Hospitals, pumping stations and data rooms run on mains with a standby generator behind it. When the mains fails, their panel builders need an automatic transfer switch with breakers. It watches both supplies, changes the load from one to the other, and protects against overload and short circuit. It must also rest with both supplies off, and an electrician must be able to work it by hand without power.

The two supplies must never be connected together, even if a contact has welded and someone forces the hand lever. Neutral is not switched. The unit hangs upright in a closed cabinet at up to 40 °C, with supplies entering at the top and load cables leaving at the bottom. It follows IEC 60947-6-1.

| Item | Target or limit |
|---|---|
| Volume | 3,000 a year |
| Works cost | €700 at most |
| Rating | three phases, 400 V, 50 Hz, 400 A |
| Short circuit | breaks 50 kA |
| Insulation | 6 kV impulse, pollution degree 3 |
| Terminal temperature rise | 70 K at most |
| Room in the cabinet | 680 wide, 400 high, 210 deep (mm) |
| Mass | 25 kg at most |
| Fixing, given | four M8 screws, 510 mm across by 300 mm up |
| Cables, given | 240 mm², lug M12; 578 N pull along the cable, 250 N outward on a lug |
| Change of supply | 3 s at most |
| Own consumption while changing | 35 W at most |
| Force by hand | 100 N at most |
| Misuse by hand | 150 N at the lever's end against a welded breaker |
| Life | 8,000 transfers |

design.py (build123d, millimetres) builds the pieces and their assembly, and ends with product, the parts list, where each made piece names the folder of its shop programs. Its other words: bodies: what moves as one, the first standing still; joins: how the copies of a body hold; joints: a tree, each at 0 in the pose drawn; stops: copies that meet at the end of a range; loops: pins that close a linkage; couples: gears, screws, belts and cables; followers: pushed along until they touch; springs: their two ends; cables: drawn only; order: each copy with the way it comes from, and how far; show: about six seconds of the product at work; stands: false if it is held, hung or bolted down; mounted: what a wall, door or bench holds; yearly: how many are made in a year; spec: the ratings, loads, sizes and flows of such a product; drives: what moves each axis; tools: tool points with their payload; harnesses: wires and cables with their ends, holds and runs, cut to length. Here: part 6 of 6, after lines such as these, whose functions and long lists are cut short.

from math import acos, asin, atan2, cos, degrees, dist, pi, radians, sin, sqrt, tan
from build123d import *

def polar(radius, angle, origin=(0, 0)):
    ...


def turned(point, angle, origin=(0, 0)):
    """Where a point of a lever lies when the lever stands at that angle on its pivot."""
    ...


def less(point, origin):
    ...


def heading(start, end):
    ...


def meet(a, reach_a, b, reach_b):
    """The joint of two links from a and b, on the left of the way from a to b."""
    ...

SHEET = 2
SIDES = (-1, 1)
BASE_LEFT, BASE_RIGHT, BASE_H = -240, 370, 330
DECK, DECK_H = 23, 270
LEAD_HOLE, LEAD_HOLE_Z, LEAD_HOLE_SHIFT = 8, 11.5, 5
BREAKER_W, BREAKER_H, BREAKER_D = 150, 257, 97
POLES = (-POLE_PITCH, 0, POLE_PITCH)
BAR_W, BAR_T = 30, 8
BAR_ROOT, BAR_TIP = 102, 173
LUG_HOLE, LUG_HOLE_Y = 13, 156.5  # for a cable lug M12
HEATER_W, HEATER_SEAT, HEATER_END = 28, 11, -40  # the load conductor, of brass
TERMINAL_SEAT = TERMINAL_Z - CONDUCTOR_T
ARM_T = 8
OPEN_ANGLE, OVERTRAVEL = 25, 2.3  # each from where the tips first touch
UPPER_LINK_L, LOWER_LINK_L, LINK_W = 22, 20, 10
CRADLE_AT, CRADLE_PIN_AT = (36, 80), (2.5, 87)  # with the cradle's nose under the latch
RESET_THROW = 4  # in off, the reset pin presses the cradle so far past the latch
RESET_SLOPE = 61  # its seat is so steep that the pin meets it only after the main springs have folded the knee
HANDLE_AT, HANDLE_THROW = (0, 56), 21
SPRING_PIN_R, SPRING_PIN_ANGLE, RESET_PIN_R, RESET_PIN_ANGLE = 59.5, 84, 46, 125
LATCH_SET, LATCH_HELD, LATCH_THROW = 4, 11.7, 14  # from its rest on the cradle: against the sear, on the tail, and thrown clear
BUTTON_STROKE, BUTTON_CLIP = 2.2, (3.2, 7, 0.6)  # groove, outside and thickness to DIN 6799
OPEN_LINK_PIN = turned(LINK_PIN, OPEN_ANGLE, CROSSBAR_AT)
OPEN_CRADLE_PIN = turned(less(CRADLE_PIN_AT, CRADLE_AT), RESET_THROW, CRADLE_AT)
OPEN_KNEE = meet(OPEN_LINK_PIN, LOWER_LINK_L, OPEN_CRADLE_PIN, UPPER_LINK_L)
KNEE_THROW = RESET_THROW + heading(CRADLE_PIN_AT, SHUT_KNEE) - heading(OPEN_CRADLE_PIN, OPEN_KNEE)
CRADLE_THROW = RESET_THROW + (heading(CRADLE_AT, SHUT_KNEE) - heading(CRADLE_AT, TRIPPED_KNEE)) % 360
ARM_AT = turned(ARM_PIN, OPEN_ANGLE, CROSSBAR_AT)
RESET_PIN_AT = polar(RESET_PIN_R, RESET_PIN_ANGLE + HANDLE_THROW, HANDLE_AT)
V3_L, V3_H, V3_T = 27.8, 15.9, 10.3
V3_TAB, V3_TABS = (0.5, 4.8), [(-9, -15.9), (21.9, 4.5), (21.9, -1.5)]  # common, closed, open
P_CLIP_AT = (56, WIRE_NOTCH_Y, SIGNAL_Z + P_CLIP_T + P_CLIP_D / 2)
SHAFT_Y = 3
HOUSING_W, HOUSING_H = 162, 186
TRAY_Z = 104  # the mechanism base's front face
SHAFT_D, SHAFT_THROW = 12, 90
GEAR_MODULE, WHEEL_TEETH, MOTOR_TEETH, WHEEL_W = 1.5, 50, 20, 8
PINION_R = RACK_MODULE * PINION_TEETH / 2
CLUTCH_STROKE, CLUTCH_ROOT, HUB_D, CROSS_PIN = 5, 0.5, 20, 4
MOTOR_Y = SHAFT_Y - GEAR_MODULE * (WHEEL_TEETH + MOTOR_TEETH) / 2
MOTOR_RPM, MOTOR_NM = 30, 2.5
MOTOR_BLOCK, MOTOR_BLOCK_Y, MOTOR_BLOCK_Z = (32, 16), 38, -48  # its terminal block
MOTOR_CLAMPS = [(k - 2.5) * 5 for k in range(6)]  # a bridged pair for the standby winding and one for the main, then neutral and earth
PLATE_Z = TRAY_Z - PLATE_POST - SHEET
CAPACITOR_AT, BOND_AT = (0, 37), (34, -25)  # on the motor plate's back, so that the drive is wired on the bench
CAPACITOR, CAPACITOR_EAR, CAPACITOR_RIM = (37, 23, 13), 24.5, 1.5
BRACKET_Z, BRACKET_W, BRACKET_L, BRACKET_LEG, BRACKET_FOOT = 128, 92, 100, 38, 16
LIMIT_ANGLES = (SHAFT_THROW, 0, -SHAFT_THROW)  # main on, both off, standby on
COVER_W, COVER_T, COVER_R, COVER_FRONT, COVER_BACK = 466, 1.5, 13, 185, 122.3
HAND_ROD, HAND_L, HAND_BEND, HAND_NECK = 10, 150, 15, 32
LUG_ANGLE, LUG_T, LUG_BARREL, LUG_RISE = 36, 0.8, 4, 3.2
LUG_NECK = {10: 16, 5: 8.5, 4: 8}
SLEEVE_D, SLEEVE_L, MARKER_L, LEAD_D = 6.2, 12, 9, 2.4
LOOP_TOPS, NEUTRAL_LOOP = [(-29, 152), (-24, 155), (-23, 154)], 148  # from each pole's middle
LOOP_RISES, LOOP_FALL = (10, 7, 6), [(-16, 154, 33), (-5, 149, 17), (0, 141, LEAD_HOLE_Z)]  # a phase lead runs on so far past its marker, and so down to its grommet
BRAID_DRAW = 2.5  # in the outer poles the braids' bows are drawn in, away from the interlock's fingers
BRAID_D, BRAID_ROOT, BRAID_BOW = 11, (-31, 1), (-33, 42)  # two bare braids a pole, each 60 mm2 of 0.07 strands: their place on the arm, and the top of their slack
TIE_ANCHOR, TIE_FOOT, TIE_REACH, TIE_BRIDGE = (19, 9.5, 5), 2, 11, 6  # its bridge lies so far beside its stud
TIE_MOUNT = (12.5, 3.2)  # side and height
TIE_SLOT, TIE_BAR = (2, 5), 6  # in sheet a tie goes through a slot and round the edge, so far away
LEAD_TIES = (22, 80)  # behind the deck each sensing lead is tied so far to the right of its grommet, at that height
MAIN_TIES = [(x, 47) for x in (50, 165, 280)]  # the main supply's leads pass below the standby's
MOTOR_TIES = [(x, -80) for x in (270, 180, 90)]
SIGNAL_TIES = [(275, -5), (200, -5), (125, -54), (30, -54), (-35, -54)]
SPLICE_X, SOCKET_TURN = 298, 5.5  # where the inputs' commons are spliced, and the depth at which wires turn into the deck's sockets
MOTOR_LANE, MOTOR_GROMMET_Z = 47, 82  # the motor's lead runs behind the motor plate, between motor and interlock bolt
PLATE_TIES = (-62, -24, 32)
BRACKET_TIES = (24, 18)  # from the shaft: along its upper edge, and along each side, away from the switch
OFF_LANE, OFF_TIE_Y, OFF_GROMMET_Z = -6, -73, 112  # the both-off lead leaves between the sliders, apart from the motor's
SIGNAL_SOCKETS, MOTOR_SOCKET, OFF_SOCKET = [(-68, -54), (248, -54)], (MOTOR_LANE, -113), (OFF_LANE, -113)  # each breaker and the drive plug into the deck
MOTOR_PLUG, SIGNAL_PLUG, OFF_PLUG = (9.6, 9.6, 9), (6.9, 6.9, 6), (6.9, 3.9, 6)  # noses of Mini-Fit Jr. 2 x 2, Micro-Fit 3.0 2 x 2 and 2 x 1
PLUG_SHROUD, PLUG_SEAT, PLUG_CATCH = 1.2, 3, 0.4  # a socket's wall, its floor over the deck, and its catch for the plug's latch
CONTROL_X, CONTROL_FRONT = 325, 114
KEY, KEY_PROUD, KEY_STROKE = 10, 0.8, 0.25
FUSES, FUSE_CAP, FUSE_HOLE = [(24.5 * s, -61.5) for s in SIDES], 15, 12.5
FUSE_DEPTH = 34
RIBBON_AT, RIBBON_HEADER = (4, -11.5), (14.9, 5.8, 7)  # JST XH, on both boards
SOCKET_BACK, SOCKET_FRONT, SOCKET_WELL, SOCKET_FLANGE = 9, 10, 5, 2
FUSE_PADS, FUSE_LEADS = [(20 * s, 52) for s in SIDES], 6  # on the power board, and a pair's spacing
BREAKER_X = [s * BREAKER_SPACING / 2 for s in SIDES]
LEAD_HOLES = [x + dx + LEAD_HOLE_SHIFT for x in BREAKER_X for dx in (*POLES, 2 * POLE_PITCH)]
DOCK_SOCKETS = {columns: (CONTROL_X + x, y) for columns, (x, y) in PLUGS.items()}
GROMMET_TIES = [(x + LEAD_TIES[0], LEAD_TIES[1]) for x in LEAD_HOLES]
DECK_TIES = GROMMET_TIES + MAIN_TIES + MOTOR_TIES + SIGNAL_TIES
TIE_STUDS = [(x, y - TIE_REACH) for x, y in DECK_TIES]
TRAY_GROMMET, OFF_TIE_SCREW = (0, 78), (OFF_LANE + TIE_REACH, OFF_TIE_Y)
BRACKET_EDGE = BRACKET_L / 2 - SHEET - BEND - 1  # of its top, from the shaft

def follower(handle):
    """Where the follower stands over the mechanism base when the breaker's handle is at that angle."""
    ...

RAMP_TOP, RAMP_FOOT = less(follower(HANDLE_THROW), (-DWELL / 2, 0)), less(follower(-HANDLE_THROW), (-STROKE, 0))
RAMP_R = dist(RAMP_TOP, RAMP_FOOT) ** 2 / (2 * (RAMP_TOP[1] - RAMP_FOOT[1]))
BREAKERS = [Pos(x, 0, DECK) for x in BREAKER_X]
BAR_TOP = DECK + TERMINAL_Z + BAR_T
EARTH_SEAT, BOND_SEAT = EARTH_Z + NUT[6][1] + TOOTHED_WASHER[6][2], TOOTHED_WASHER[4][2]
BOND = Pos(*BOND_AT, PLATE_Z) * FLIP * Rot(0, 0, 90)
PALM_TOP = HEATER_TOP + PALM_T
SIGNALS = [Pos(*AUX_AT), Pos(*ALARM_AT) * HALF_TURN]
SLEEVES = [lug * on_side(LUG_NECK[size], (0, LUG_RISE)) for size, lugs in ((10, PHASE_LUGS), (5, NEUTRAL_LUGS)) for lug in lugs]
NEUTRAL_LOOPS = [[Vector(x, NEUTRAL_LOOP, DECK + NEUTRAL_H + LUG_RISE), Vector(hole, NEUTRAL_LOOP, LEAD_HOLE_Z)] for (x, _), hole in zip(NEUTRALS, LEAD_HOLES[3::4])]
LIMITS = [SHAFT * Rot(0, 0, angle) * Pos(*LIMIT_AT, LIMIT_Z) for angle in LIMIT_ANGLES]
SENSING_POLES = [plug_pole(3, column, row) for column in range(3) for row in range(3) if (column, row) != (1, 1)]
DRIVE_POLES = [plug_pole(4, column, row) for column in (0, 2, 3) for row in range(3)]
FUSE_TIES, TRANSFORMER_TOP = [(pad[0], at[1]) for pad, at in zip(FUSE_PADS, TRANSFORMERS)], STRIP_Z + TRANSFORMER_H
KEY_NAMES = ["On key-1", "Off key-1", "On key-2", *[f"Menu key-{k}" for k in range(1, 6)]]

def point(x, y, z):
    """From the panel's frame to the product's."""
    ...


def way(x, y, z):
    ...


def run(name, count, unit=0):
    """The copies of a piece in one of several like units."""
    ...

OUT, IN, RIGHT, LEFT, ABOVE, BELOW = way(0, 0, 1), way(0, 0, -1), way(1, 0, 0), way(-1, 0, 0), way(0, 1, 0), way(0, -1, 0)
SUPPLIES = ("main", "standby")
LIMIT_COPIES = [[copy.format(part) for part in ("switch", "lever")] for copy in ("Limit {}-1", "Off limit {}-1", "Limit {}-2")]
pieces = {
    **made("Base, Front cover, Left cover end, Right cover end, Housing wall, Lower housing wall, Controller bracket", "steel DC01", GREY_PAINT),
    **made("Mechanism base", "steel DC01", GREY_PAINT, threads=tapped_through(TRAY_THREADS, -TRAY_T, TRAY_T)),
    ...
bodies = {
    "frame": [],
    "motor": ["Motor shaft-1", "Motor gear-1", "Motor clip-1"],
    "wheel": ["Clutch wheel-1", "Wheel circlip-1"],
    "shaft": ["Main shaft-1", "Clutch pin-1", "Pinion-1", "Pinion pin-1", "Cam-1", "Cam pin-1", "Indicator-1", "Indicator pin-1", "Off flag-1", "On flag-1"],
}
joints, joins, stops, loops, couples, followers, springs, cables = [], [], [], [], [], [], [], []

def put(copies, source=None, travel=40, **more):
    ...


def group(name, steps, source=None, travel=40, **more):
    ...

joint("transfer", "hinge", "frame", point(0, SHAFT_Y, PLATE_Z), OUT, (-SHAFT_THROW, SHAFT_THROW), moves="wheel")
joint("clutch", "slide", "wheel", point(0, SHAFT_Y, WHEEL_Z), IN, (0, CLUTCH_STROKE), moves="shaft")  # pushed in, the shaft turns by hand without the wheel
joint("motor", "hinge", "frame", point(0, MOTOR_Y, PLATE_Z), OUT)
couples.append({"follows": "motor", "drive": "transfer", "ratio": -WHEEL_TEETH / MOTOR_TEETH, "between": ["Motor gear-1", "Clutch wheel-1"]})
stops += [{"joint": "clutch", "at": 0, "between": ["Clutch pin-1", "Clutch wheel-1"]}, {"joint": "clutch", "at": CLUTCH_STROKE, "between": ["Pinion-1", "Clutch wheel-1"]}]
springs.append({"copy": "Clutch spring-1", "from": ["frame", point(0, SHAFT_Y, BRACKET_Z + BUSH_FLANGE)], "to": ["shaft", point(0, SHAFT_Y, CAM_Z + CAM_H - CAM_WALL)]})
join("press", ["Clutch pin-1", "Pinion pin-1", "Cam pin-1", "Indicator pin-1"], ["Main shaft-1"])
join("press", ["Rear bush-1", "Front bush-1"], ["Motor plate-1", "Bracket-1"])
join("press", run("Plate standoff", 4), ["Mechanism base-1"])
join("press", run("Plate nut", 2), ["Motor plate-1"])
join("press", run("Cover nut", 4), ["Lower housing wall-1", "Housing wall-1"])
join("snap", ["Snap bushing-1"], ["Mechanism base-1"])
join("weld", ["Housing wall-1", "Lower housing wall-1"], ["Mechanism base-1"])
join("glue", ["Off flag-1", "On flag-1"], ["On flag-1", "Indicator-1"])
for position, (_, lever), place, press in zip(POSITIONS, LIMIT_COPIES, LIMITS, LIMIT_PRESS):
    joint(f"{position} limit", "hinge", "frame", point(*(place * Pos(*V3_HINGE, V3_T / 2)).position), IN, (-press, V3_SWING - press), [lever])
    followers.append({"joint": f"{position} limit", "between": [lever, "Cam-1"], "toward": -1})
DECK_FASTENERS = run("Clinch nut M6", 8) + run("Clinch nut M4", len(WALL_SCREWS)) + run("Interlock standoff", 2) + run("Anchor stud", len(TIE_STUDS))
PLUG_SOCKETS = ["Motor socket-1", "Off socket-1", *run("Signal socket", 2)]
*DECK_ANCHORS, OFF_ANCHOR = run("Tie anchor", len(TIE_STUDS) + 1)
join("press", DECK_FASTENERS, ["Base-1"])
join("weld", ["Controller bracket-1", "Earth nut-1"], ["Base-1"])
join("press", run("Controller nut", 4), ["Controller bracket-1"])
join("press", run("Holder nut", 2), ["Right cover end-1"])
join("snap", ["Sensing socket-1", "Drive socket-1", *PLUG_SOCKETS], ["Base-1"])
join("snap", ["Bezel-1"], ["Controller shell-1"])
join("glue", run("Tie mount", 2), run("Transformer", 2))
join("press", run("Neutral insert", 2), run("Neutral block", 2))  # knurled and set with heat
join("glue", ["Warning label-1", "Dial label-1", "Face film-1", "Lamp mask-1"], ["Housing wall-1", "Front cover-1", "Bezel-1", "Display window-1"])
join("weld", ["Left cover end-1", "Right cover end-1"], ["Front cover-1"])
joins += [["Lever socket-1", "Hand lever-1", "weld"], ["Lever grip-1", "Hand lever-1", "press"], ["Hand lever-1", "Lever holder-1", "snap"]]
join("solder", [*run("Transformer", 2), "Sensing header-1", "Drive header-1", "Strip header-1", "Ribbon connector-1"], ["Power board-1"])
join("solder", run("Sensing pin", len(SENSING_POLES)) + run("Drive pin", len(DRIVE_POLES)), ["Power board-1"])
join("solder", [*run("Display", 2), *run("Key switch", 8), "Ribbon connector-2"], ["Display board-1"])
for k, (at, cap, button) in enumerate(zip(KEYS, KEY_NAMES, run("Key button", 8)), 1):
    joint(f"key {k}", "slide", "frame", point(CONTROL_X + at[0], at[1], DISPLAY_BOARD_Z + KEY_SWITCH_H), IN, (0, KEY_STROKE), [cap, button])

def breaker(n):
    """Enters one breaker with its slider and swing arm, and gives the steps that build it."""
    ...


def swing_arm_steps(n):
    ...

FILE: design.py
motor_steps = [
    put("Motor plate-1"), put(["Rear bush-1", *run("Plate nut", 2)], OUT), put(["Motor case-1", "Motor shaft-1"], IN), put(run("Motor screw", 4), OUT), put("Motor gear-1", OUT),
    put("Motor clip-1", LEFT, 60), put("Clutch wheel-1", OUT), put("Wheel circlip-1", IN, 70),
    put("Motor capacitor-1", IN, 70), put("Serrated lock washer-1", IN, 70), put("Bonding lug-1", IN, 70), put(["Capacitor screw-1", "Bonding screw-1"], IN, 70),
]
limit_steps = [
    put(run("Limit standoff", 6), OUT), *[put(pair, OUT) for pair in LIMIT_COPIES], put(run("Limit screw", 6), OUT),
    *[put(run(name, 2, k), path=[way(0, 0, -8), way(*polar(4, angle - 90), 0), way(0, 0, -70)]) for name in ("Limit washer", "Limit nut") for k, angle in enumerate(LIMIT_ANGLES)],
]
shaft_steps = [put("Main shaft-1"), put("Cam-1", IN, 100), put("Cam pin-1", LEFT)]
drive_steps = [
    put("Mechanism base-1"), put(run("Plate standoff", 4), OUT, 60),
    *group("upper wall", [put("Housing wall-1"), put(run("Cover nut", 4)[1::2], BELOW)], ABOVE),
    *group("lower wall", [put("Lower housing wall-1"), put(run("Cover nut", 4)[::2], ABOVE)], BELOW), put("Snap bushing-1", OUT), put(run("Harness grommet", 2), BELOW),
    *swing_arm_steps(0), *swing_arm_steps(1),
    *group("bracket and shaft", [
        put("Bracket-1"), put("Front bush-1", OUT), put("Clutch spring-1", OUT), *group("main shaft", shaft_steps, OUT, 100),
        put("Pinion-1", IN, 60), put("Pinion pin-1", LEFT, 70), *limit_steps], OUT, 110),
    put(run("Bracket screw", 4), OUT, 90), *group("motor and gears", motor_steps, IN, 90), put(run("Plate screw", 4), IN, 80), put("Clutch pin-1", LEFT, 110),
    put(OFF_ANCHOR, OUT, 90), put("Anchor screw-1", OUT, 90),  # the drive is wired here, before the indicator covers the limit switches
    put("Indicator-1", OUT), put("Indicator pin-1", path=[way(-25, 0, 0), way(0, -60, 0), way(0, 0, 30)]), put("On flag-1", OUT), put("Off flag-1", OUT), put("Warning label-1", ABOVE),
]
CONNECTORS = {"Sensing": len(SENSING_POLES), "Drive": len(DRIVE_POLES)}
power_steps = [
    put("Power board-1"), put([*run("Transformer", 2), "Strip header-1", "Ribbon connector-1"], OUT),
    *[put([f"{name} header-1", *run(f"{name} pin", poles)], IN) for name, poles in CONNECTORS.items()], put(run("Tie mount", 2), OUT),
]
display_steps = [put("Display board-1"), *[put(list(pair), OUT) for pair in zip(run("Key switch", 8), run("Key button", 8))], put(run("Display", 2), OUT), put("Ribbon connector-2", IN)]
bezel_steps = [
    put("Bezel-1"), put("Display window-1", OUT), put("Face film-1", OUT), put("Lamp mask-1", IN),
    put(run("Fuse holder", 2), OUT), put(run("Fuse holder nut", 2), IN), put(KEY_NAMES, IN),
    *group("display board", display_steps, IN), put(run("Board screw", 10)[4:], IN),
]
controller_steps = [
    put("Controller shell-1"), *group("power board", power_steps, OUT, 80), put(run("Board screw", 4), OUT, 70), put("Strip plug-1", RIGHT),
    *group("bezel", bezel_steps, OUT, 50),
]
cover_steps = [
    put("Front cover-1"), put("Left cover end-1", LEFT), *group("right cover end", [put("Right cover end-1"), put(run("Holder nut", 2), LEFT)], RIGHT),
    put("Dial label-1", OUT), put("Lever holder-1", RIGHT), put(run("Holder screw", 2), RIGHT),
]
lug_steps = []
for k, lug in enumerate(run("Phase lug", 6)):
    lug_steps.append(put([lug, f"{('Yellow', 'Green', 'Red')[k % 3]} sleeve-{k // 3 + 1}"], ABOVE, 80))
order = [
    put("Base-1"), put("Earth nut-1", OUT), *group("controller bracket", [put("Controller bracket-1"), *[put(run("Controller nut", 2, k), path=[way(0, 5 * s, 0), way(0, 0, 30)]) for k, s in enumerate(SIDES)]], OUT),
    put(DECK_FASTENERS, IN), put(run("Lead grommet", 8), ABOVE),
    put(run("Neutral block", 2), OUT), put(run("Neutral insert", 2), OUT), put(run("Block screw", 2) + DECK_ANCHORS, IN), put(run("Anchor nut", len(TIE_STUDS)), IN),
    *[put([f"{name} socket-1", *run(f"{name} contact", poles)], IN) for name, poles in CONNECTORS.items()], put(PLUG_SOCKETS, IN),
    *breaker(0), *breaker(1), *group("drive", drive_steps, path=[way(0, *polar(30, 90 + HANDLE_THROW)), way(0, 0, 140)]),
    put([*run("Serrated lock washer", 5)[1:], "Earth washer-1"], OUT, 170), put(run("Housing screw", 4), OUT, 170),
    put([*run("Conical washer", 8), "Washer M6-1"], OUT, 70), put("Spring washer M6-1", OUT, 70), put([*run("Breaker bolt", 8), "Earth screw-1"], OUT, 180),
    *[put(run(f"Interlock {name}", 2), IN, 110) for name in ("rod", "bolt", "spring", "washer", "screw")],
    *[put(run("Straight bar", 4)[k::2] + [bar for n in (0, 2) for bar in run("Splayed bar", 2, n + k)], end) for k, end in enumerate((ABOVE, BELOW))],
    *lug_steps, *[put(list(pair), OUT, 150) for pair in zip(run("Neutral lug", 2), run("Blue sleeve", 2))], put(run("Wire marker", 8), OUT, 150),
    put(run("Terminal washer", 12) + run("Neutral washer", 2), OUT, 150), put(run("Terminal spring washer", 12), OUT, 120), put(run("Terminal screw", 12) + run("Neutral screw", 2), OUT, 160),
    *group("controller", controller_steps, OUT),
    *[put(run(name, 2, k), end) for name in ("Controller washer", "Controller spring washer", "Controller screw") for k, end in enumerate((ABOVE, BELOW))],
    *group("cover", cover_steps, OUT, 70),
    *[put(run(name, 4)[k::2], end, 90) for name in ("Cover toothed washer", "Cover spring washer", "Cover screw") for k, end in enumerate((BELOW, ABOVE))],
    *group("hand lever", [put("Hand lever-1"), put("Lever socket-1", IN), put("Lever grip-1", BELOW, 100)], path=[way(14, 0, 0), way(0, 0, 100)]),
]


# Wiring
# Supplies: main and standby, each 3 x 400 V and neutral, 400 A: top bar, line conductor, tips, arm, braids, palm, heater, bottom bar.
# Sensing: L1, L2, L3 and N of each supply go to the sensing socket: main on the left, standby on the right, neutrals between.
# Control: L1 of each supply feeds a 2 A fuse and an electronic transformer, 12 V, 0.42 A; a relay gives the live one to the motor, 230 V, 0.1 A.
# Motor: the drive socket's first column; two poles lead through the end limits' closed contacts to its windings and the capacitor, the third is its neutral.
# Inputs, 5 V: the second column is empty; the others take each breaker's auxiliary and alarm contact, the both-off limit, and their common.
# Earth: the installer's conductor goes on the earth screw; a lead bonds the motor to a screw of its own in the motor plate; toothed washers bond housing and cover.
# The installer wires the bars and the controller's terminal strip.
SENSING_WIRE, FUSE_WIRE, BREAKER_WIRE = "0.75 mm2 silicone 600 V", "0.5 mm2 silicone 600 V", "AWG22 PTFE"  # they bear the heat of the terminals and of their solder joints
MOTOR_WIRE, EARTH_WIRE, SIGNAL_WIRE, LINK_WIRE = "0.5 mm2 600 V", "0.75 mm2 green-yellow", "AWG22", "AWG24"
FEED_AMPS, SENSE_AMPS, MOTOR_AMPS, INPUT_AMPS, DISPLAY_AMPS = 0.2, 0.001, 0.1, 0.003, 0.12
# Pole, colour, its pin for the main and the standby supply, and the length from its lug to its tie
SENSING_LEADS = [("L1", "yellow", (1, 6), 171), ("L2", "green", (2, 7), 167), ("L3", "red", (3, 8), 166), ("N", "blue", (5, 4), 123)]
WINDING_COLOURS = ("brown", "black")
COMMON, CLOSED, OPEN = range(3)  # a microswitch's tabs
LOWER_WALL = SHAFT_Y - HOUSING_H / 2
FORK_REACH = 12  # the motor's lead parts for the two end limits so far below the tray's bushing


def terminal(on, by, at, out, **more):
    return {"on": on, "by": by, "at": point(*at), "out": out, **more}


def tie(on, at, lie):
    return {"tie": on, "at": point(*at), "along": lie}

def deck_ties(name, places, bundles):
    """Numbered ties on anchors behind the deck, round bundles so far across."""
    return {f"{name} tie {k}": tie(DECK_ANCHORS[DECK_TIES.index(at)], (*at, DECK - SHEET - TIE_ANCHOR[2] - bundle / 2), RIGHT) for k, (at, bundle) in enumerate(zip(places, bundles), 1)}


def lay(*stations, **more):
    """A run: its ends and holds by name, the free length after each, and the places that the fitter leads it through."""
    return {"via": [point(*station) if isinstance(station, (tuple, Vector)) else station for station in stations], **more}


def to_socket(hold, length, corner, at, socket):
    """From a hold behind the deck round a corner into a socket, bent by hand so that it stays clear of the cabinet's plate."""
    return lay(hold, length, (*corner, LEAD_HOLE_Z), (*polar(DECK - SOCKET_BACK, heading(at, corner), at), SOCKET_TURN), (*at, SOCKET_TURN), socket, dressed=True)


def tab(switch, k, inset=0, rise=0):
    """A place on a switch's tab, so far in from its tip and up from its middle, with x along the tab."""
    return Plane(switch * Pos(*V3_TABS[k], V3_T / 2) * Rot(0, 0, -90 * (k == COMMON)) * Pos(-inset, 0, rise))


def receptacle(limit, k, side=0):
    """An insulated receptacle on a limit switch's tab: straight, or a flag whose wire leaves to that side."""
    place = tab(LIMITS[limit], k, 2 * abs(side))
    return terminal(LIMIT_COPIES[limit][0], "flag 4.8" if side else "spade 4.8", place.origin, way(*(place.y_dir * side if side else place.x_dir)))


def deck_socket(socket, by, at, **more):
    return terminal(socket, by, (*at, DECK - SOCKET_BACK), IN, drawn=socket, row=RIGHT, **more)


def deck_plug(socket, by, at, plug, mates, **more):
    return terminal(socket, by, (*at, DECK + PLUG_SEAT + plug[2]), OUT, row=RIGHT, mates=f"Deck.{mates}", **more)


def dock_socket(socket, columns, poles):
    """A socket that a header of the power board plugs into."""
    pins = {str(pin): point(CONTROL_X + x, y, DECK - SOCKET_BACK) for pin, (x, y) in enumerate(poles, 1)}
    return deck_socket(socket, f"Mate-N-Lok {3 * columns}", DOCK_SOCKETS[columns], pins=pins, amps=10, mm2=0.8)


def sensing_harness():
    """The leads are unfused, so each supply's four have a wrap and a way of their own. Markers and lugs go on once they are through the grommets."""
    dock = DOCK_SOCKETS[3]
    ends, holds, runs, wires = {"socket": dock_socket("Sensing socket-1", 3, SENSING_POLES)}, {}, [], []
    for n, (supply, bx) in enumerate(zip(SUPPLIES, BREAKER_X)):
        for k, (pole, colour, pins, length) in enumerate(SENSING_LEADS):
            end, hole = f"{supply} {pole}", LEAD_HOLES[4 * n + k]
            if pole == "N":
                boot, lug, by, loop = Plane(SLEEVES[6 + n]), f"Neutral lug-{n + 1}", "ring M5", NEUTRAL_LOOPS[n]
            else:
                boot, lug, by, (top_x, top_y) = Plane(SLEEVES[3 * n + k]), f"Phase lug-{3 * n + k + 1}", "ring M10", LOOP_TOPS[k]
                loop = [boot.origin + boot.z_dir * (SLEEVE_L + MARKER_L + LOOP_RISES[k]), (bx + POLES[k] + top_x, top_y, DECK + TERMINAL_SEAT), *[(hole + x, y, z) for x, y, z in LOOP_FALL]]
            ends[end] = terminal(lug, by, boot.origin + boot.z_dir * SLEEVE_L, way(*boot.z_dir), drawn=f"{colour.title()} sleeve-{n + 1}", after=lug, fitted_in_place=True)
            runs.append(lay(end, length, *loop, (hole, LEAD_TIES[1], LEAD_HOLE_Z), f"{supply} tie {k + 1}", dressed=True))
            wires.append([f"{supply.upper()}_{pole}", f"{end}.1", f"socket.{pins[n]}", f"{SENSING_WIRE} {colour}", FEED_AMPS if pole in ("L1", "N") else SENSE_AMPS])
        holds |= deck_ties(supply, (GROMMET_TIES[:4] + MAIN_TIES, GROMMET_TIES[4:])[n], (4, 6, 6.5, 7, 7, 7, 7))
        runs.append(lay(f"{supply} tie 1", 49, f"{supply} tie 2", 49, f"{supply} tie 3", 49, f"{supply} tie 4", cover="white spiral"))
    runs += [
        lay("main tie 4", 94, "main tie 5", 116, "main tie 6", 116, "main tie 7", cover="white spiral"),
        to_socket("main tie 7", 52, (MAIN_TIES[-1][0] + TIE_REACH, dock[1]), dock, "socket"),
        to_socket("standby tie 4", 81, (dock[0], LEAD_TIES[1]), dock, "socket"),
    ]
    return {"name": "Sensing", "after": "Sensing socket-1", "ends": ends, "holds": holds, "runs": runs, "wires": wires}


def deck_harness():
    """From the controller to the sockets of drive and breakers: the motor's 230 V takes the lower way, the 5 V inputs the upper."""
    dock, motor_y, upper_y, lower_y = DOCK_SOCKETS[4], MOTOR_TIES[0][1], SIGNAL_TIES[0][1], SIGNAL_TIES[-1][1]
    ends = {
        "control": dock_socket("Drive socket-1", 4, DRIVE_POLES),
        "motor": deck_socket("Motor socket-1", "Mini-Fit 2x2", MOTOR_SOCKET),
        "off": deck_socket("Off socket-1", "Micro-Fit 2x1", OFF_SOCKET),
        "common": {"by": "splice", "at": point(SPLICE_X, upper_y, LEAD_HOLE_Z), "along": RIGHT},
    }
    wires = [
        ["MOTOR_N", "control.3", "motor.3", f"{MOTOR_WIRE} blue", MOTOR_AMPS],
        ["BOTH_OFF", "control.6", "off.1", f"{SIGNAL_WIRE} violet", INPUT_AMPS],
        ["GND", "control.9", "common.1", f"{SIGNAL_WIRE} grey", 5 * INPUT_AMPS],
        ["GND", "common.1", "off.2", f"{SIGNAL_WIRE} grey", INPUT_AMPS],
    ]
    for n, supply in enumerate(SUPPLIES):
        ends[supply] = deck_socket(f"Signal socket-{n + 1}", "Micro-Fit 2x2", SIGNAL_SOCKETS[n])
        wires += [
            [f"MOTOR_{supply.upper()}", f"control.{n + 1}", f"motor.{n + 1}", f"{MOTOR_WIRE} {WINDING_COLOURS[n]}", MOTOR_AMPS],
            [f"{supply.upper()}_AUX", f"control.{4 + 3 * n}", f"{supply}.1", f"{SIGNAL_WIRE} white", INPUT_AMPS],
            [f"{supply.upper()}_ALARM", f"control.{5 + 3 * n}", f"{supply}.2", f"{SIGNAL_WIRE} orange", INPUT_AMPS],
            *[["GND", "common.1", f"{supply}.{pin}", f"{SIGNAL_WIRE} grey", INPUT_AMPS] for pin in (3, 4)],
        ]
    runs = [
        to_socket("motor tie 1", 62, (MOTOR_TIES[0][0] + TIE_REACH, motor_y), dock, "control"),
        lay("motor tie 1", 91, "motor tie 2", 91, "motor tie 3", cover="sleeve"),
        to_socket("motor tie 3", 79, (MOTOR_LANE, motor_y), MOTOR_SOCKET, "motor"),
        to_socket("common", 71, (CONTROL_X, upper_y), dock, "control"),
        lay("common", 24, "signal tie 1", 75.5, "signal tie 2", 94, "signal tie 3", 96, "signal tie 4", 66, "signal tie 5", 39, "main"),
        to_socket("signal tie 1", 81, (SIGNAL_SOCKETS[1][0], upper_y), SIGNAL_SOCKETS[1], "standby"),
        to_socket("signal tie 4", 100, (OFF_LANE, lower_y), OFF_SOCKET, "off"),
    ]
    holds = deck_ties("motor", MOTOR_TIES, (6, 6, 6)) | deck_ties("signal", SIGNAL_TIES, (6, 4.6, 4.6, 4.6, 3.8))
    return {"name": "Deck", "after": "Motor socket-1", "ends": ends, "holds": holds, "runs": runs, "wires": wires}


def breaker_harness(n):
    """Auxiliary and alarm contact: soldered and clipped in the open lid, and plugged in beside the breaker before the drive covers it."""
    supply, switches, clip, (_, y, z) = SUPPLIES[n], run("Signal switch", 2, n), f"Lead clip-{n + 1}", P_CLIP_AT

    def at(*place):
        return (BREAKERS[n] * Pos(*place)).position

    def soldered(switch, out, *place):
        return terminal(switches[switch], "solder", tab(BREAKERS[n] * SIGNALS[switch], *place).origin, out)

    return {
        "name": f"{supply.title()} breaker", "after": switches[1],
        "ends": {
            "auxiliary": soldered(0, OUT, OPEN, 4, V3_TAB[1] / 2), "auxiliary common": soldered(0, RIGHT, COMMON, 1),
            "alarm": soldered(1, LEFT, CLOSED, 1), "alarm common": soldered(1, way(0, 1, 1), COMMON, 0, V3_TAB[1] / 2),
            "plug": deck_plug(f"Signal socket-{n + 1}", "Micro-Fit 2x2", SIGNAL_SOCKETS[n], SIGNAL_PLUG, supply, after=f"@{supply} breaker"),
        },
        "holds": {"clip": {"by": clip, "at": point(*at(*P_CLIP_AT)), "along": RIGHT, "after": clip}},
        "runs": [
            lay("auxiliary", 58, at(67, -25, 84), at(52, -29, 84), at(45, -33, 76), "clip"),
            lay("auxiliary common", 16, "clip"),
            lay("alarm", 46, at(28.5, -55, 72), at(35, -41, 72), "clip"),
            lay("alarm common", 48, at(62, -39, 82), at(50, -37, 81), at(45, -36, 75), "clip"),
            lay("clip", 82, at(BREAKER_W / 2, y, z), at(BREAKER_W / 2 + 8, y - 4, z - 10), "plug", cover="sleeve"),
        ],
        "wires": [
            [f"{supply.upper()}_AUX", "auxiliary.1", "plug.1", f"{BREAKER_WIRE} white", INPUT_AMPS],
            [f"{supply.upper()}_ALARM", "alarm.1", "plug.2", f"{BREAKER_WIRE} orange", INPUT_AMPS],
            ["GND", "auxiliary common.1", "plug.3", f"{BREAKER_WIRE} grey", INPUT_AMPS],
            ["GND", "alarm common.1", "plug.4", f"{BREAKER_WIRE} grey", INPUT_AMPS],
        ],
    }


def motor_clamp(k):
    return terminal("Motor case-1", "ferrule", (MOTOR_CLAMPS[k], MOTOR_Y + MOTOR_BLOCK_Y, PLATE_Z + MOTOR_BLOCK_Z), ABOVE)


def motor_harness():
    """Each direction goes through its end limit to its winding, and the capacitor lies across the two. The plug's housing goes on outside the wall."""
    top_x, top_y, side_x, side_y, on_bracket = BRACKET_TIES[0], SHAFT_Y + BRACKET_EDGE - TIE_BAR / 2, (BRACKET_W - TIE_BAR) / 2, BRACKET_TIES[1], BRACKET_Z + 1.5
    ends = {
        "plug": deck_plug("Motor socket-1", "Mini-Fit 2x2", MOTOR_SOCKET, MOTOR_PLUG, "motor", after="@drive", fitted_in_place=True),
        "neutral": motor_clamp(4),
    }
    holds = {f"plate tie {k}": tie("Motor plate-1", (MOTOR_LANE, y, MOTOR_GROMMET_Z), ABOVE) for k, y in enumerate(PLATE_TIES, 1)}
    holds |= {"limit fork": {"at": point(0, TRAY_GROMMET[1] - FORK_REACH, BRACKET_Z), "along": way(0, -1, 1)}, "motor fork": {"at": point(20, 18, 42), "along": way(-1, 0, -0.5)}}
    runs = [
        lay("plug", 77, (MOTOR_LANE, LOWER_WALL - 16, MOTOR_GROMMET_Z - 8), (MOTOR_LANE, LOWER_WALL, MOTOR_GROMMET_Z), "plate tie 1", 38.5, "plate tie 2", 56.5, "plate tie 3", cover="sleeve"),
        lay("plate tie 3", 127, (MOTOR_LANE, 56, MOTOR_GROMMET_Z), (25, TRAY_GROMMET[1], MOTOR_GROMMET_Z), (*TRAY_GROMMET, MOTOR_GROMMET_Z), (*TRAY_GROMMET, BRACKET_Z - FORK_REACH), "limit fork", cover="sleeve", dressed=True),
        lay("plate tie 2", 92, (40, 4, 65), (18, 8, 44), "neutral"),
        lay("plate tie 3", 62, (42, 16, 64), "motor fork", cover="sleeve"),
    ]
    wires = [["MOTOR_N", "plug.3", "neutral.1", f"{MOTOR_WIRE} blue", MOTOR_AMPS]]
    for n, (s, supply, colour) in enumerate(zip(SIDES[::-1], SUPPLIES, WINDING_COLOURS)):
        lead = (CAPACITOR_AT[0] + s * CAPACITOR[0] / 4, CAPACITOR_AT[1] + CAPACITOR[1] / 2 - CAPACITOR_RIM, PLATE_Z - CAPACITOR[2] / 2)
        ends |= {
            f"{supply} limit in": receptacle(2 * n, COMMON, s), f"{supply} limit out": receptacle(2 * n, CLOSED),
            f"{supply} winding": motor_clamp(3 - 2 * n), f"{supply} bridge": motor_clamp(2 - 2 * n), f"{supply} capacitor": terminal("Motor capacitor-1", "lead", lead, ABOVE),
        }
        holds[f"{supply} top tie"] = tie("Bracket-1", (s * top_x, top_y, on_bracket + 1.5), RIGHT)
        holds[f"{supply} side tie"] = tie("Bracket-1", (s * side_x, SHAFT_Y + s * side_y, on_bracket), ABOVE)
        runs += [
            lay("limit fork", 37, f"{supply} top tie", cover="sleeve"),
            lay(f"{supply} top tie", (40, 76)[n], (s * side_x, top_y, on_bracket), f"{supply} side tie", dressed=True),
            lay(f"{supply} capacitor", (64, 88)[n], (26, 60 - 3 * s, 74), "plate tie 3"),
            lay("motor fork", (35, 43)[n], f"{supply} winding"), lay("motor fork", (39, 48)[n], f"{supply} bridge"),
        ]
        wires += [
            [f"MOTOR_{supply.upper()}", f"plug.{n + 1}", f"{supply} limit in.1", f"{MOTOR_WIRE} {colour}", MOTOR_AMPS],
            [f"WINDING_{supply.upper()}", f"{supply} limit out.1", f"{supply} winding.1", f"{MOTOR_WIRE} {colour}", MOTOR_AMPS],
            [f"WINDING_{supply.upper()}", f"{supply} capacitor.1", f"{supply} bridge.1", f"{MOTOR_WIRE} red", MOTOR_AMPS],
        ]
    runs += [
        lay("main top tie", 46, (38, 44, 140), "main limit out"), lay("main side tie", 39, (47, 0, 134), "main limit in"),
        lay("standby top tie", 35, "standby limit in"), lay("standby side tie", 35, (-37, -29, 134), "standby limit out"),
    ]
    return {"name": "Motor", "after": "Anchor screw-1", "ends": ends, "holds": holds, "runs": runs, "wires": wires}


def earth_harness():
    barrel = (BOND * Pos(LUG_NECK[4] + LUG_BARREL, 0, BOND_SEAT + LUG_RISE)).position
    return {
        "name": "Motor earth", "after": "Bonding screw-1",
        "ends": {"motor": motor_clamp(5), "plate": terminal("Motor plate-1", "ring M4", barrel, ABOVE, drawn="Bonding lug-1")},
        "runs": [lay("motor", 68, (28, 3, 56), "plate")],
        "wires": [["PE", "motor.1", "plate.1", EARTH_WIRE]],
    }


def off_harness():
    plug = deck_plug("Off socket-1", "Micro-Fit 2x1", OFF_SOCKET, OFF_PLUG, "off", after="@drive", fitted_in_place=True)
    return {
        "name": "Both off", "after": "Anchor screw-1",
        "ends": {"contact": receptacle(1, OPEN, -1), "common": receptacle(1, COMMON, 1), "plug": plug},
        "holds": {"tie": tie(OFF_ANCHOR, (OFF_LANE, OFF_TIE_Y, TRAY_Z + TIE_ANCHOR[2] + 2), BELOW)},
        "runs": [
            lay("contact", 53, "tie"), lay("common", 49, "tie"),
            lay("tie", 102, (OFF_LANE, LOWER_WALL, OFF_GROMMET_Z), (OFF_LANE, LOWER_WALL - 18, OFF_GROMMET_Z - 12), "plug", cover="sleeve"),
        ],
        "wires": [["BOTH_OFF", "contact.1", "plug.1", f"{SIGNAL_WIRE} violet", INPUT_AMPS], ["GND", "common.1", "plug.2", f"{SIGNAL_WIRE} grey", INPUT_AMPS]],
    }


def fuse_harness(n):
    """Soldered in the power board, tied on its transformer, and long enough to go on the holder's tabs with the bezel held off."""
    supply, (x, y), (tie_x, tie_y) = SUPPLIES[n], FUSES[n], FUSE_TIES[n]
    holder = terminal(f"Fuse holder-{n + 1}", "spade 2.8", (CONTROL_X + x, y, CONTROL_FRONT - FUSE_DEPTH), IN, row=(LEFT, RIGHT)[n], pitch=FUSE_LEADS)
    return {
        "name": f"{supply.title()} fuse", "after": f"Tie mount-{n + 1}",
        "ends": {"board": {"board": "Power board-1", "ref": f"F{n + 1}", "out": OUT}, "holder": holder},
        "holds": {"tie": tie(f"Tie mount-{n + 1}", (CONTROL_X + tie_x, tie_y, TRANSFORMER_TOP + TIE_MOUNT[1] + 2), BELOW)},
        "runs": [lay("board", 47, "tie"), lay("tie", 100, "holder", cover="sleeve")],
        "wires": [[f"{supply.upper()}_{net}", f"board.{pin}", f"holder.{pin}", f"{FUSE_WIRE} {colour}", FEED_AMPS] for pin, net, colour in ((1, "L1", "brown"), (2, "FUSED", "red"))],
    }


def link_harness():
    """Its slack for the bezel lies between the fuses' leads."""
    x, y = RIBBON_AT
    cores = (("+5V", "red", DISPLAY_AMPS), ("STB", "white", SENSE_AMPS), ("CLK", "white", SENSE_AMPS), ("DIO", "white", SENSE_AMPS), ("GND", "grey", DISPLAY_AMPS))
    return {
        "name": "Display link", "after": "Board screw-1",
        "ends": {"power": {"board": "Power board-1", "ref": "J4"}, "display": {"board": "Display board-1", "ref": "J1"}},
        "runs": [lay("power", 100, (CONTROL_X + x, y - 40, 72), "display")],
        "wires": [[net, f"power.{pin}", f"display.{pin}", f"{LINK_WIRE} {colour}", amps] for pin, (net, colour, amps) in enumerate(cores, 1)],
    }


harnesses = [sensing_harness(), deck_harness(), *map(breaker_harness, range(2)), motor_harness(), earth_harness(), off_harness(), *map(fuse_harness, range(2)), link_harness()]

# The bare braids belong to the contact arms
BRAID_TAIL = turned(BRAID_ROOT, OPEN_ANGLE, ARM_AT)
for supply, bx in zip(SUPPLIES, BREAKER_X):
    for k, dx in enumerate(POLES):
        for s in SIDES:
            x = bx + dx + s * (ARM_T + BRAID_D - 2) / 2
            cables.append({"d": BRAID_D, "finish": "copper", "through": [  # its ends are pressed flat and welded to arm and palm
                [f"{supply} contact {k + 1}", point(x, BRAID_TAIL[0], DECK + BRAID_TAIL[1]), way(0, *polar(1, 90 + OPEN_ANGLE))],
                ["frame", point(x - s * BRAID_DRAW * (dx != 0), BRAID_BOW[0], DECK + BRAID_BOW[1]), BELOW], ["frame", point(x, HEATER_END - BRAID_D / 2, DECK + PALM_TOP), IN]]})


def snapped(supply, shut):
    """A breaker's mechanism shut, with the latch's heel just short of the sear, or open."""
    return {f"{supply} cradle": RESET_THROW * shut, f"{supply} latch": (LATCH_SET - 0.25) * shut, f"{supply} knee": KNEE_THROW * shut}


def shaft_angle(handle):
    """How far from off the main shaft stands when it holds a breaker's handle at that angle."""
    y, z = less(follower(handle), RAMP_TOP)
    return round(degrees((sqrt(RAMP_R**2 - (RAMP_R + z) ** 2) - y) / PINION_R), 1)


def reset(handle):
    """The tripped standby breaker on its way to off: the main springs have crossed the upper links, so the knee folds as the reset pin presses the cradle down."""
    pin = polar(RESET_PIN_R, RESET_PIN_ANGLE + handle, HANDLE_AT)
    _, offset = turned(less(RESET_PIN_AT, CRADLE_AT), RESET_SLOPE)
    lift = min(180 - RESET_SLOPE - heading(CRADLE_AT, pin) - degrees(asin(offset / dist(CRADLE_AT, pin))), CRADLE_THROW)
    top = turned(less(OPEN_CRADLE_PIN, CRADLE_AT), -lift, CRADLE_AT)
    fold = heading(top, meet(OPEN_LINK_PIN, LOWER_LINK_L, top, UPPER_LINK_L)) + lift - heading(OPEN_CRADLE_PIN, OPEN_KNEE)
    return {"transfer": -shaft_angle(handle), "standby cradle": round(lift, 2), "standby knee": round(fold, 2)}


SNAP_SHUT, SNAP_OPEN = -12, 9  # the handle's angles at which the contacts snap over
SHAFT_NM = round(0.95 * MOTOR_NM * WHEEL_TEETH / MOTOR_TEETH, 1)
TOGGLE_NMM = 5000  # 55 N on the toggle where the swing arm takes it
HAND_FORCE, CABLE_PULL = 150, 578  # on the hand lever, and on a cable of 240 mm2 to IEC 60947-1
CABLE_LEAN = 250  # on a lug, while its cable is dressed

product = {
    "name": "Automatic transfer switch, breaker type, three poles, 400 A",
    "yearly": 3000,
    "pieces": pieces,
    "bodies": bodies,
    "joins": joins,
    "joints": joints,
    "stops": stops,
    "loops": loops,
    "couples": couples,
    "followers": followers,
    "springs": springs,
    "drives": [{"joint": "transfer", "by": ["Motor case-1", "Motor shaft-1"], "rated": SHAFT_NM, "peak": SHAFT_NM,
                "speed": 6 * MOTOR_RPM * MOTOR_TEETH / WHEEL_TEETH, "brake": False}],
    "cables": cables,
    "harnesses": harnesses,
    "order": order,
    "show": [
        {"light": True, "seconds": 0.4},
        {"move": {"key 1": KEY_STROKE}, "seconds": 0.1},
        {"move": {"key 1": 0}, "seconds": 0.1},
        {"move": {"transfer": shaft_angle(SNAP_SHUT)}, "seconds": 1, "steady": True},
        {"move": {"transfer": SHAFT_THROW, **snapped("main", True)}, "seconds": 0.2, "steady": True},
        {"move": {"transfer": shaft_angle(SNAP_OPEN)}, "seconds": 0.65, "steady": True},
        {"move": {"transfer": shaft_angle(SNAP_OPEN + 5), **snapped("main", False)}, "seconds": 0.15, "steady": True},
        {"move": {"transfer": -shaft_angle(SNAP_SHUT)}, "seconds": 1.55, "steady": True},
        {"move": {"transfer": -SHAFT_THROW, **snapped("standby", True)}, "seconds": 0.2, "steady": True},
        {"move": {"standby trip button": BUTTON_STROKE}, "seconds": 0.3},
        {"move": {"standby latch": LATCH_HELD}, "seconds": 0.1},
        {"move": {"standby cradle": CRADLE_THROW, "standby knee": KNEE_THROW}, "seconds": 0.2},
        {"move": {"standby trip button": 0}, "seconds": 0.1},
        {"move": {"transfer": -shaft_angle(4)}, "seconds": 0.55, "steady": True},
        *[{"move": reset(handle), "seconds": 0.1, "steady": True} for handle in (5, 7, 10, 14, 17, 19, 20.5, HANDLE_THROW)],
        {"move": {"transfer": 0, "standby latch": 0}, "seconds": 0.1, "steady": True},
        {"move": {"clutch": CLUTCH_STROKE}, "seconds": 0.15},
        {"move": {"clutch": 0}, "seconds": 0.15},
    ],
    "stands": False,
    "mounted": ["Base-1"],
    "spec": {
        "size": [BASE_RIGHT - BASE_LEFT, COVER_FRONT, 2 * BAR_TIP],
        "grams": 22000,
        "volts": 400, "amps": 400, "hz": 50, "ka": 50, "bil_kv": 6, "watts_lost": 90,
        "hot": dict.fromkeys(run("Heater", 6), 110),  # at 400 A in air of 40 C
        "ip": 20,  # behind its cabinet's cover plate: bars and terminals are bare
        "mates": [[bar, "lug M12"] for bar in run("Straight bar", 4) + run("Splayed bar", 8)],
        "swap": {"pull": OUT, "grip": "Front cover-1", "live": False, "tools": True},  # it first slides along its four keyholes
        "loads": [{"joint": "transfer", "newton_metres": HAND_FORCE * HAND_L / 1000},
                  {"on": "Straight bar-1", "newtons": CABLE_PULL, "way": ABOVE, "at": point(BREAKER_X[0], LUG_HOLE_Y + LUG_HOLE / 2, BAR_TOP - BAR_T / 2)},
                  {"on": "Straight bar-2", "newtons": CABLE_LEAN, "way": OUT, "at": point(BREAKER_X[0], -LUG_HOLE_Y - LUG_HOLE / 2, BAR_TOP - BAR_T / 2)}],
        "work": [{"drive": "transfer", "by": "motor", "out": f"{supply} toggle", "travel": 2 * HANDLE_THROW - 1, "newtons": TOGGLE_NMM, "rated": 1000 * SHAFT_NM} for supply in SUPPLIES],
    },
}
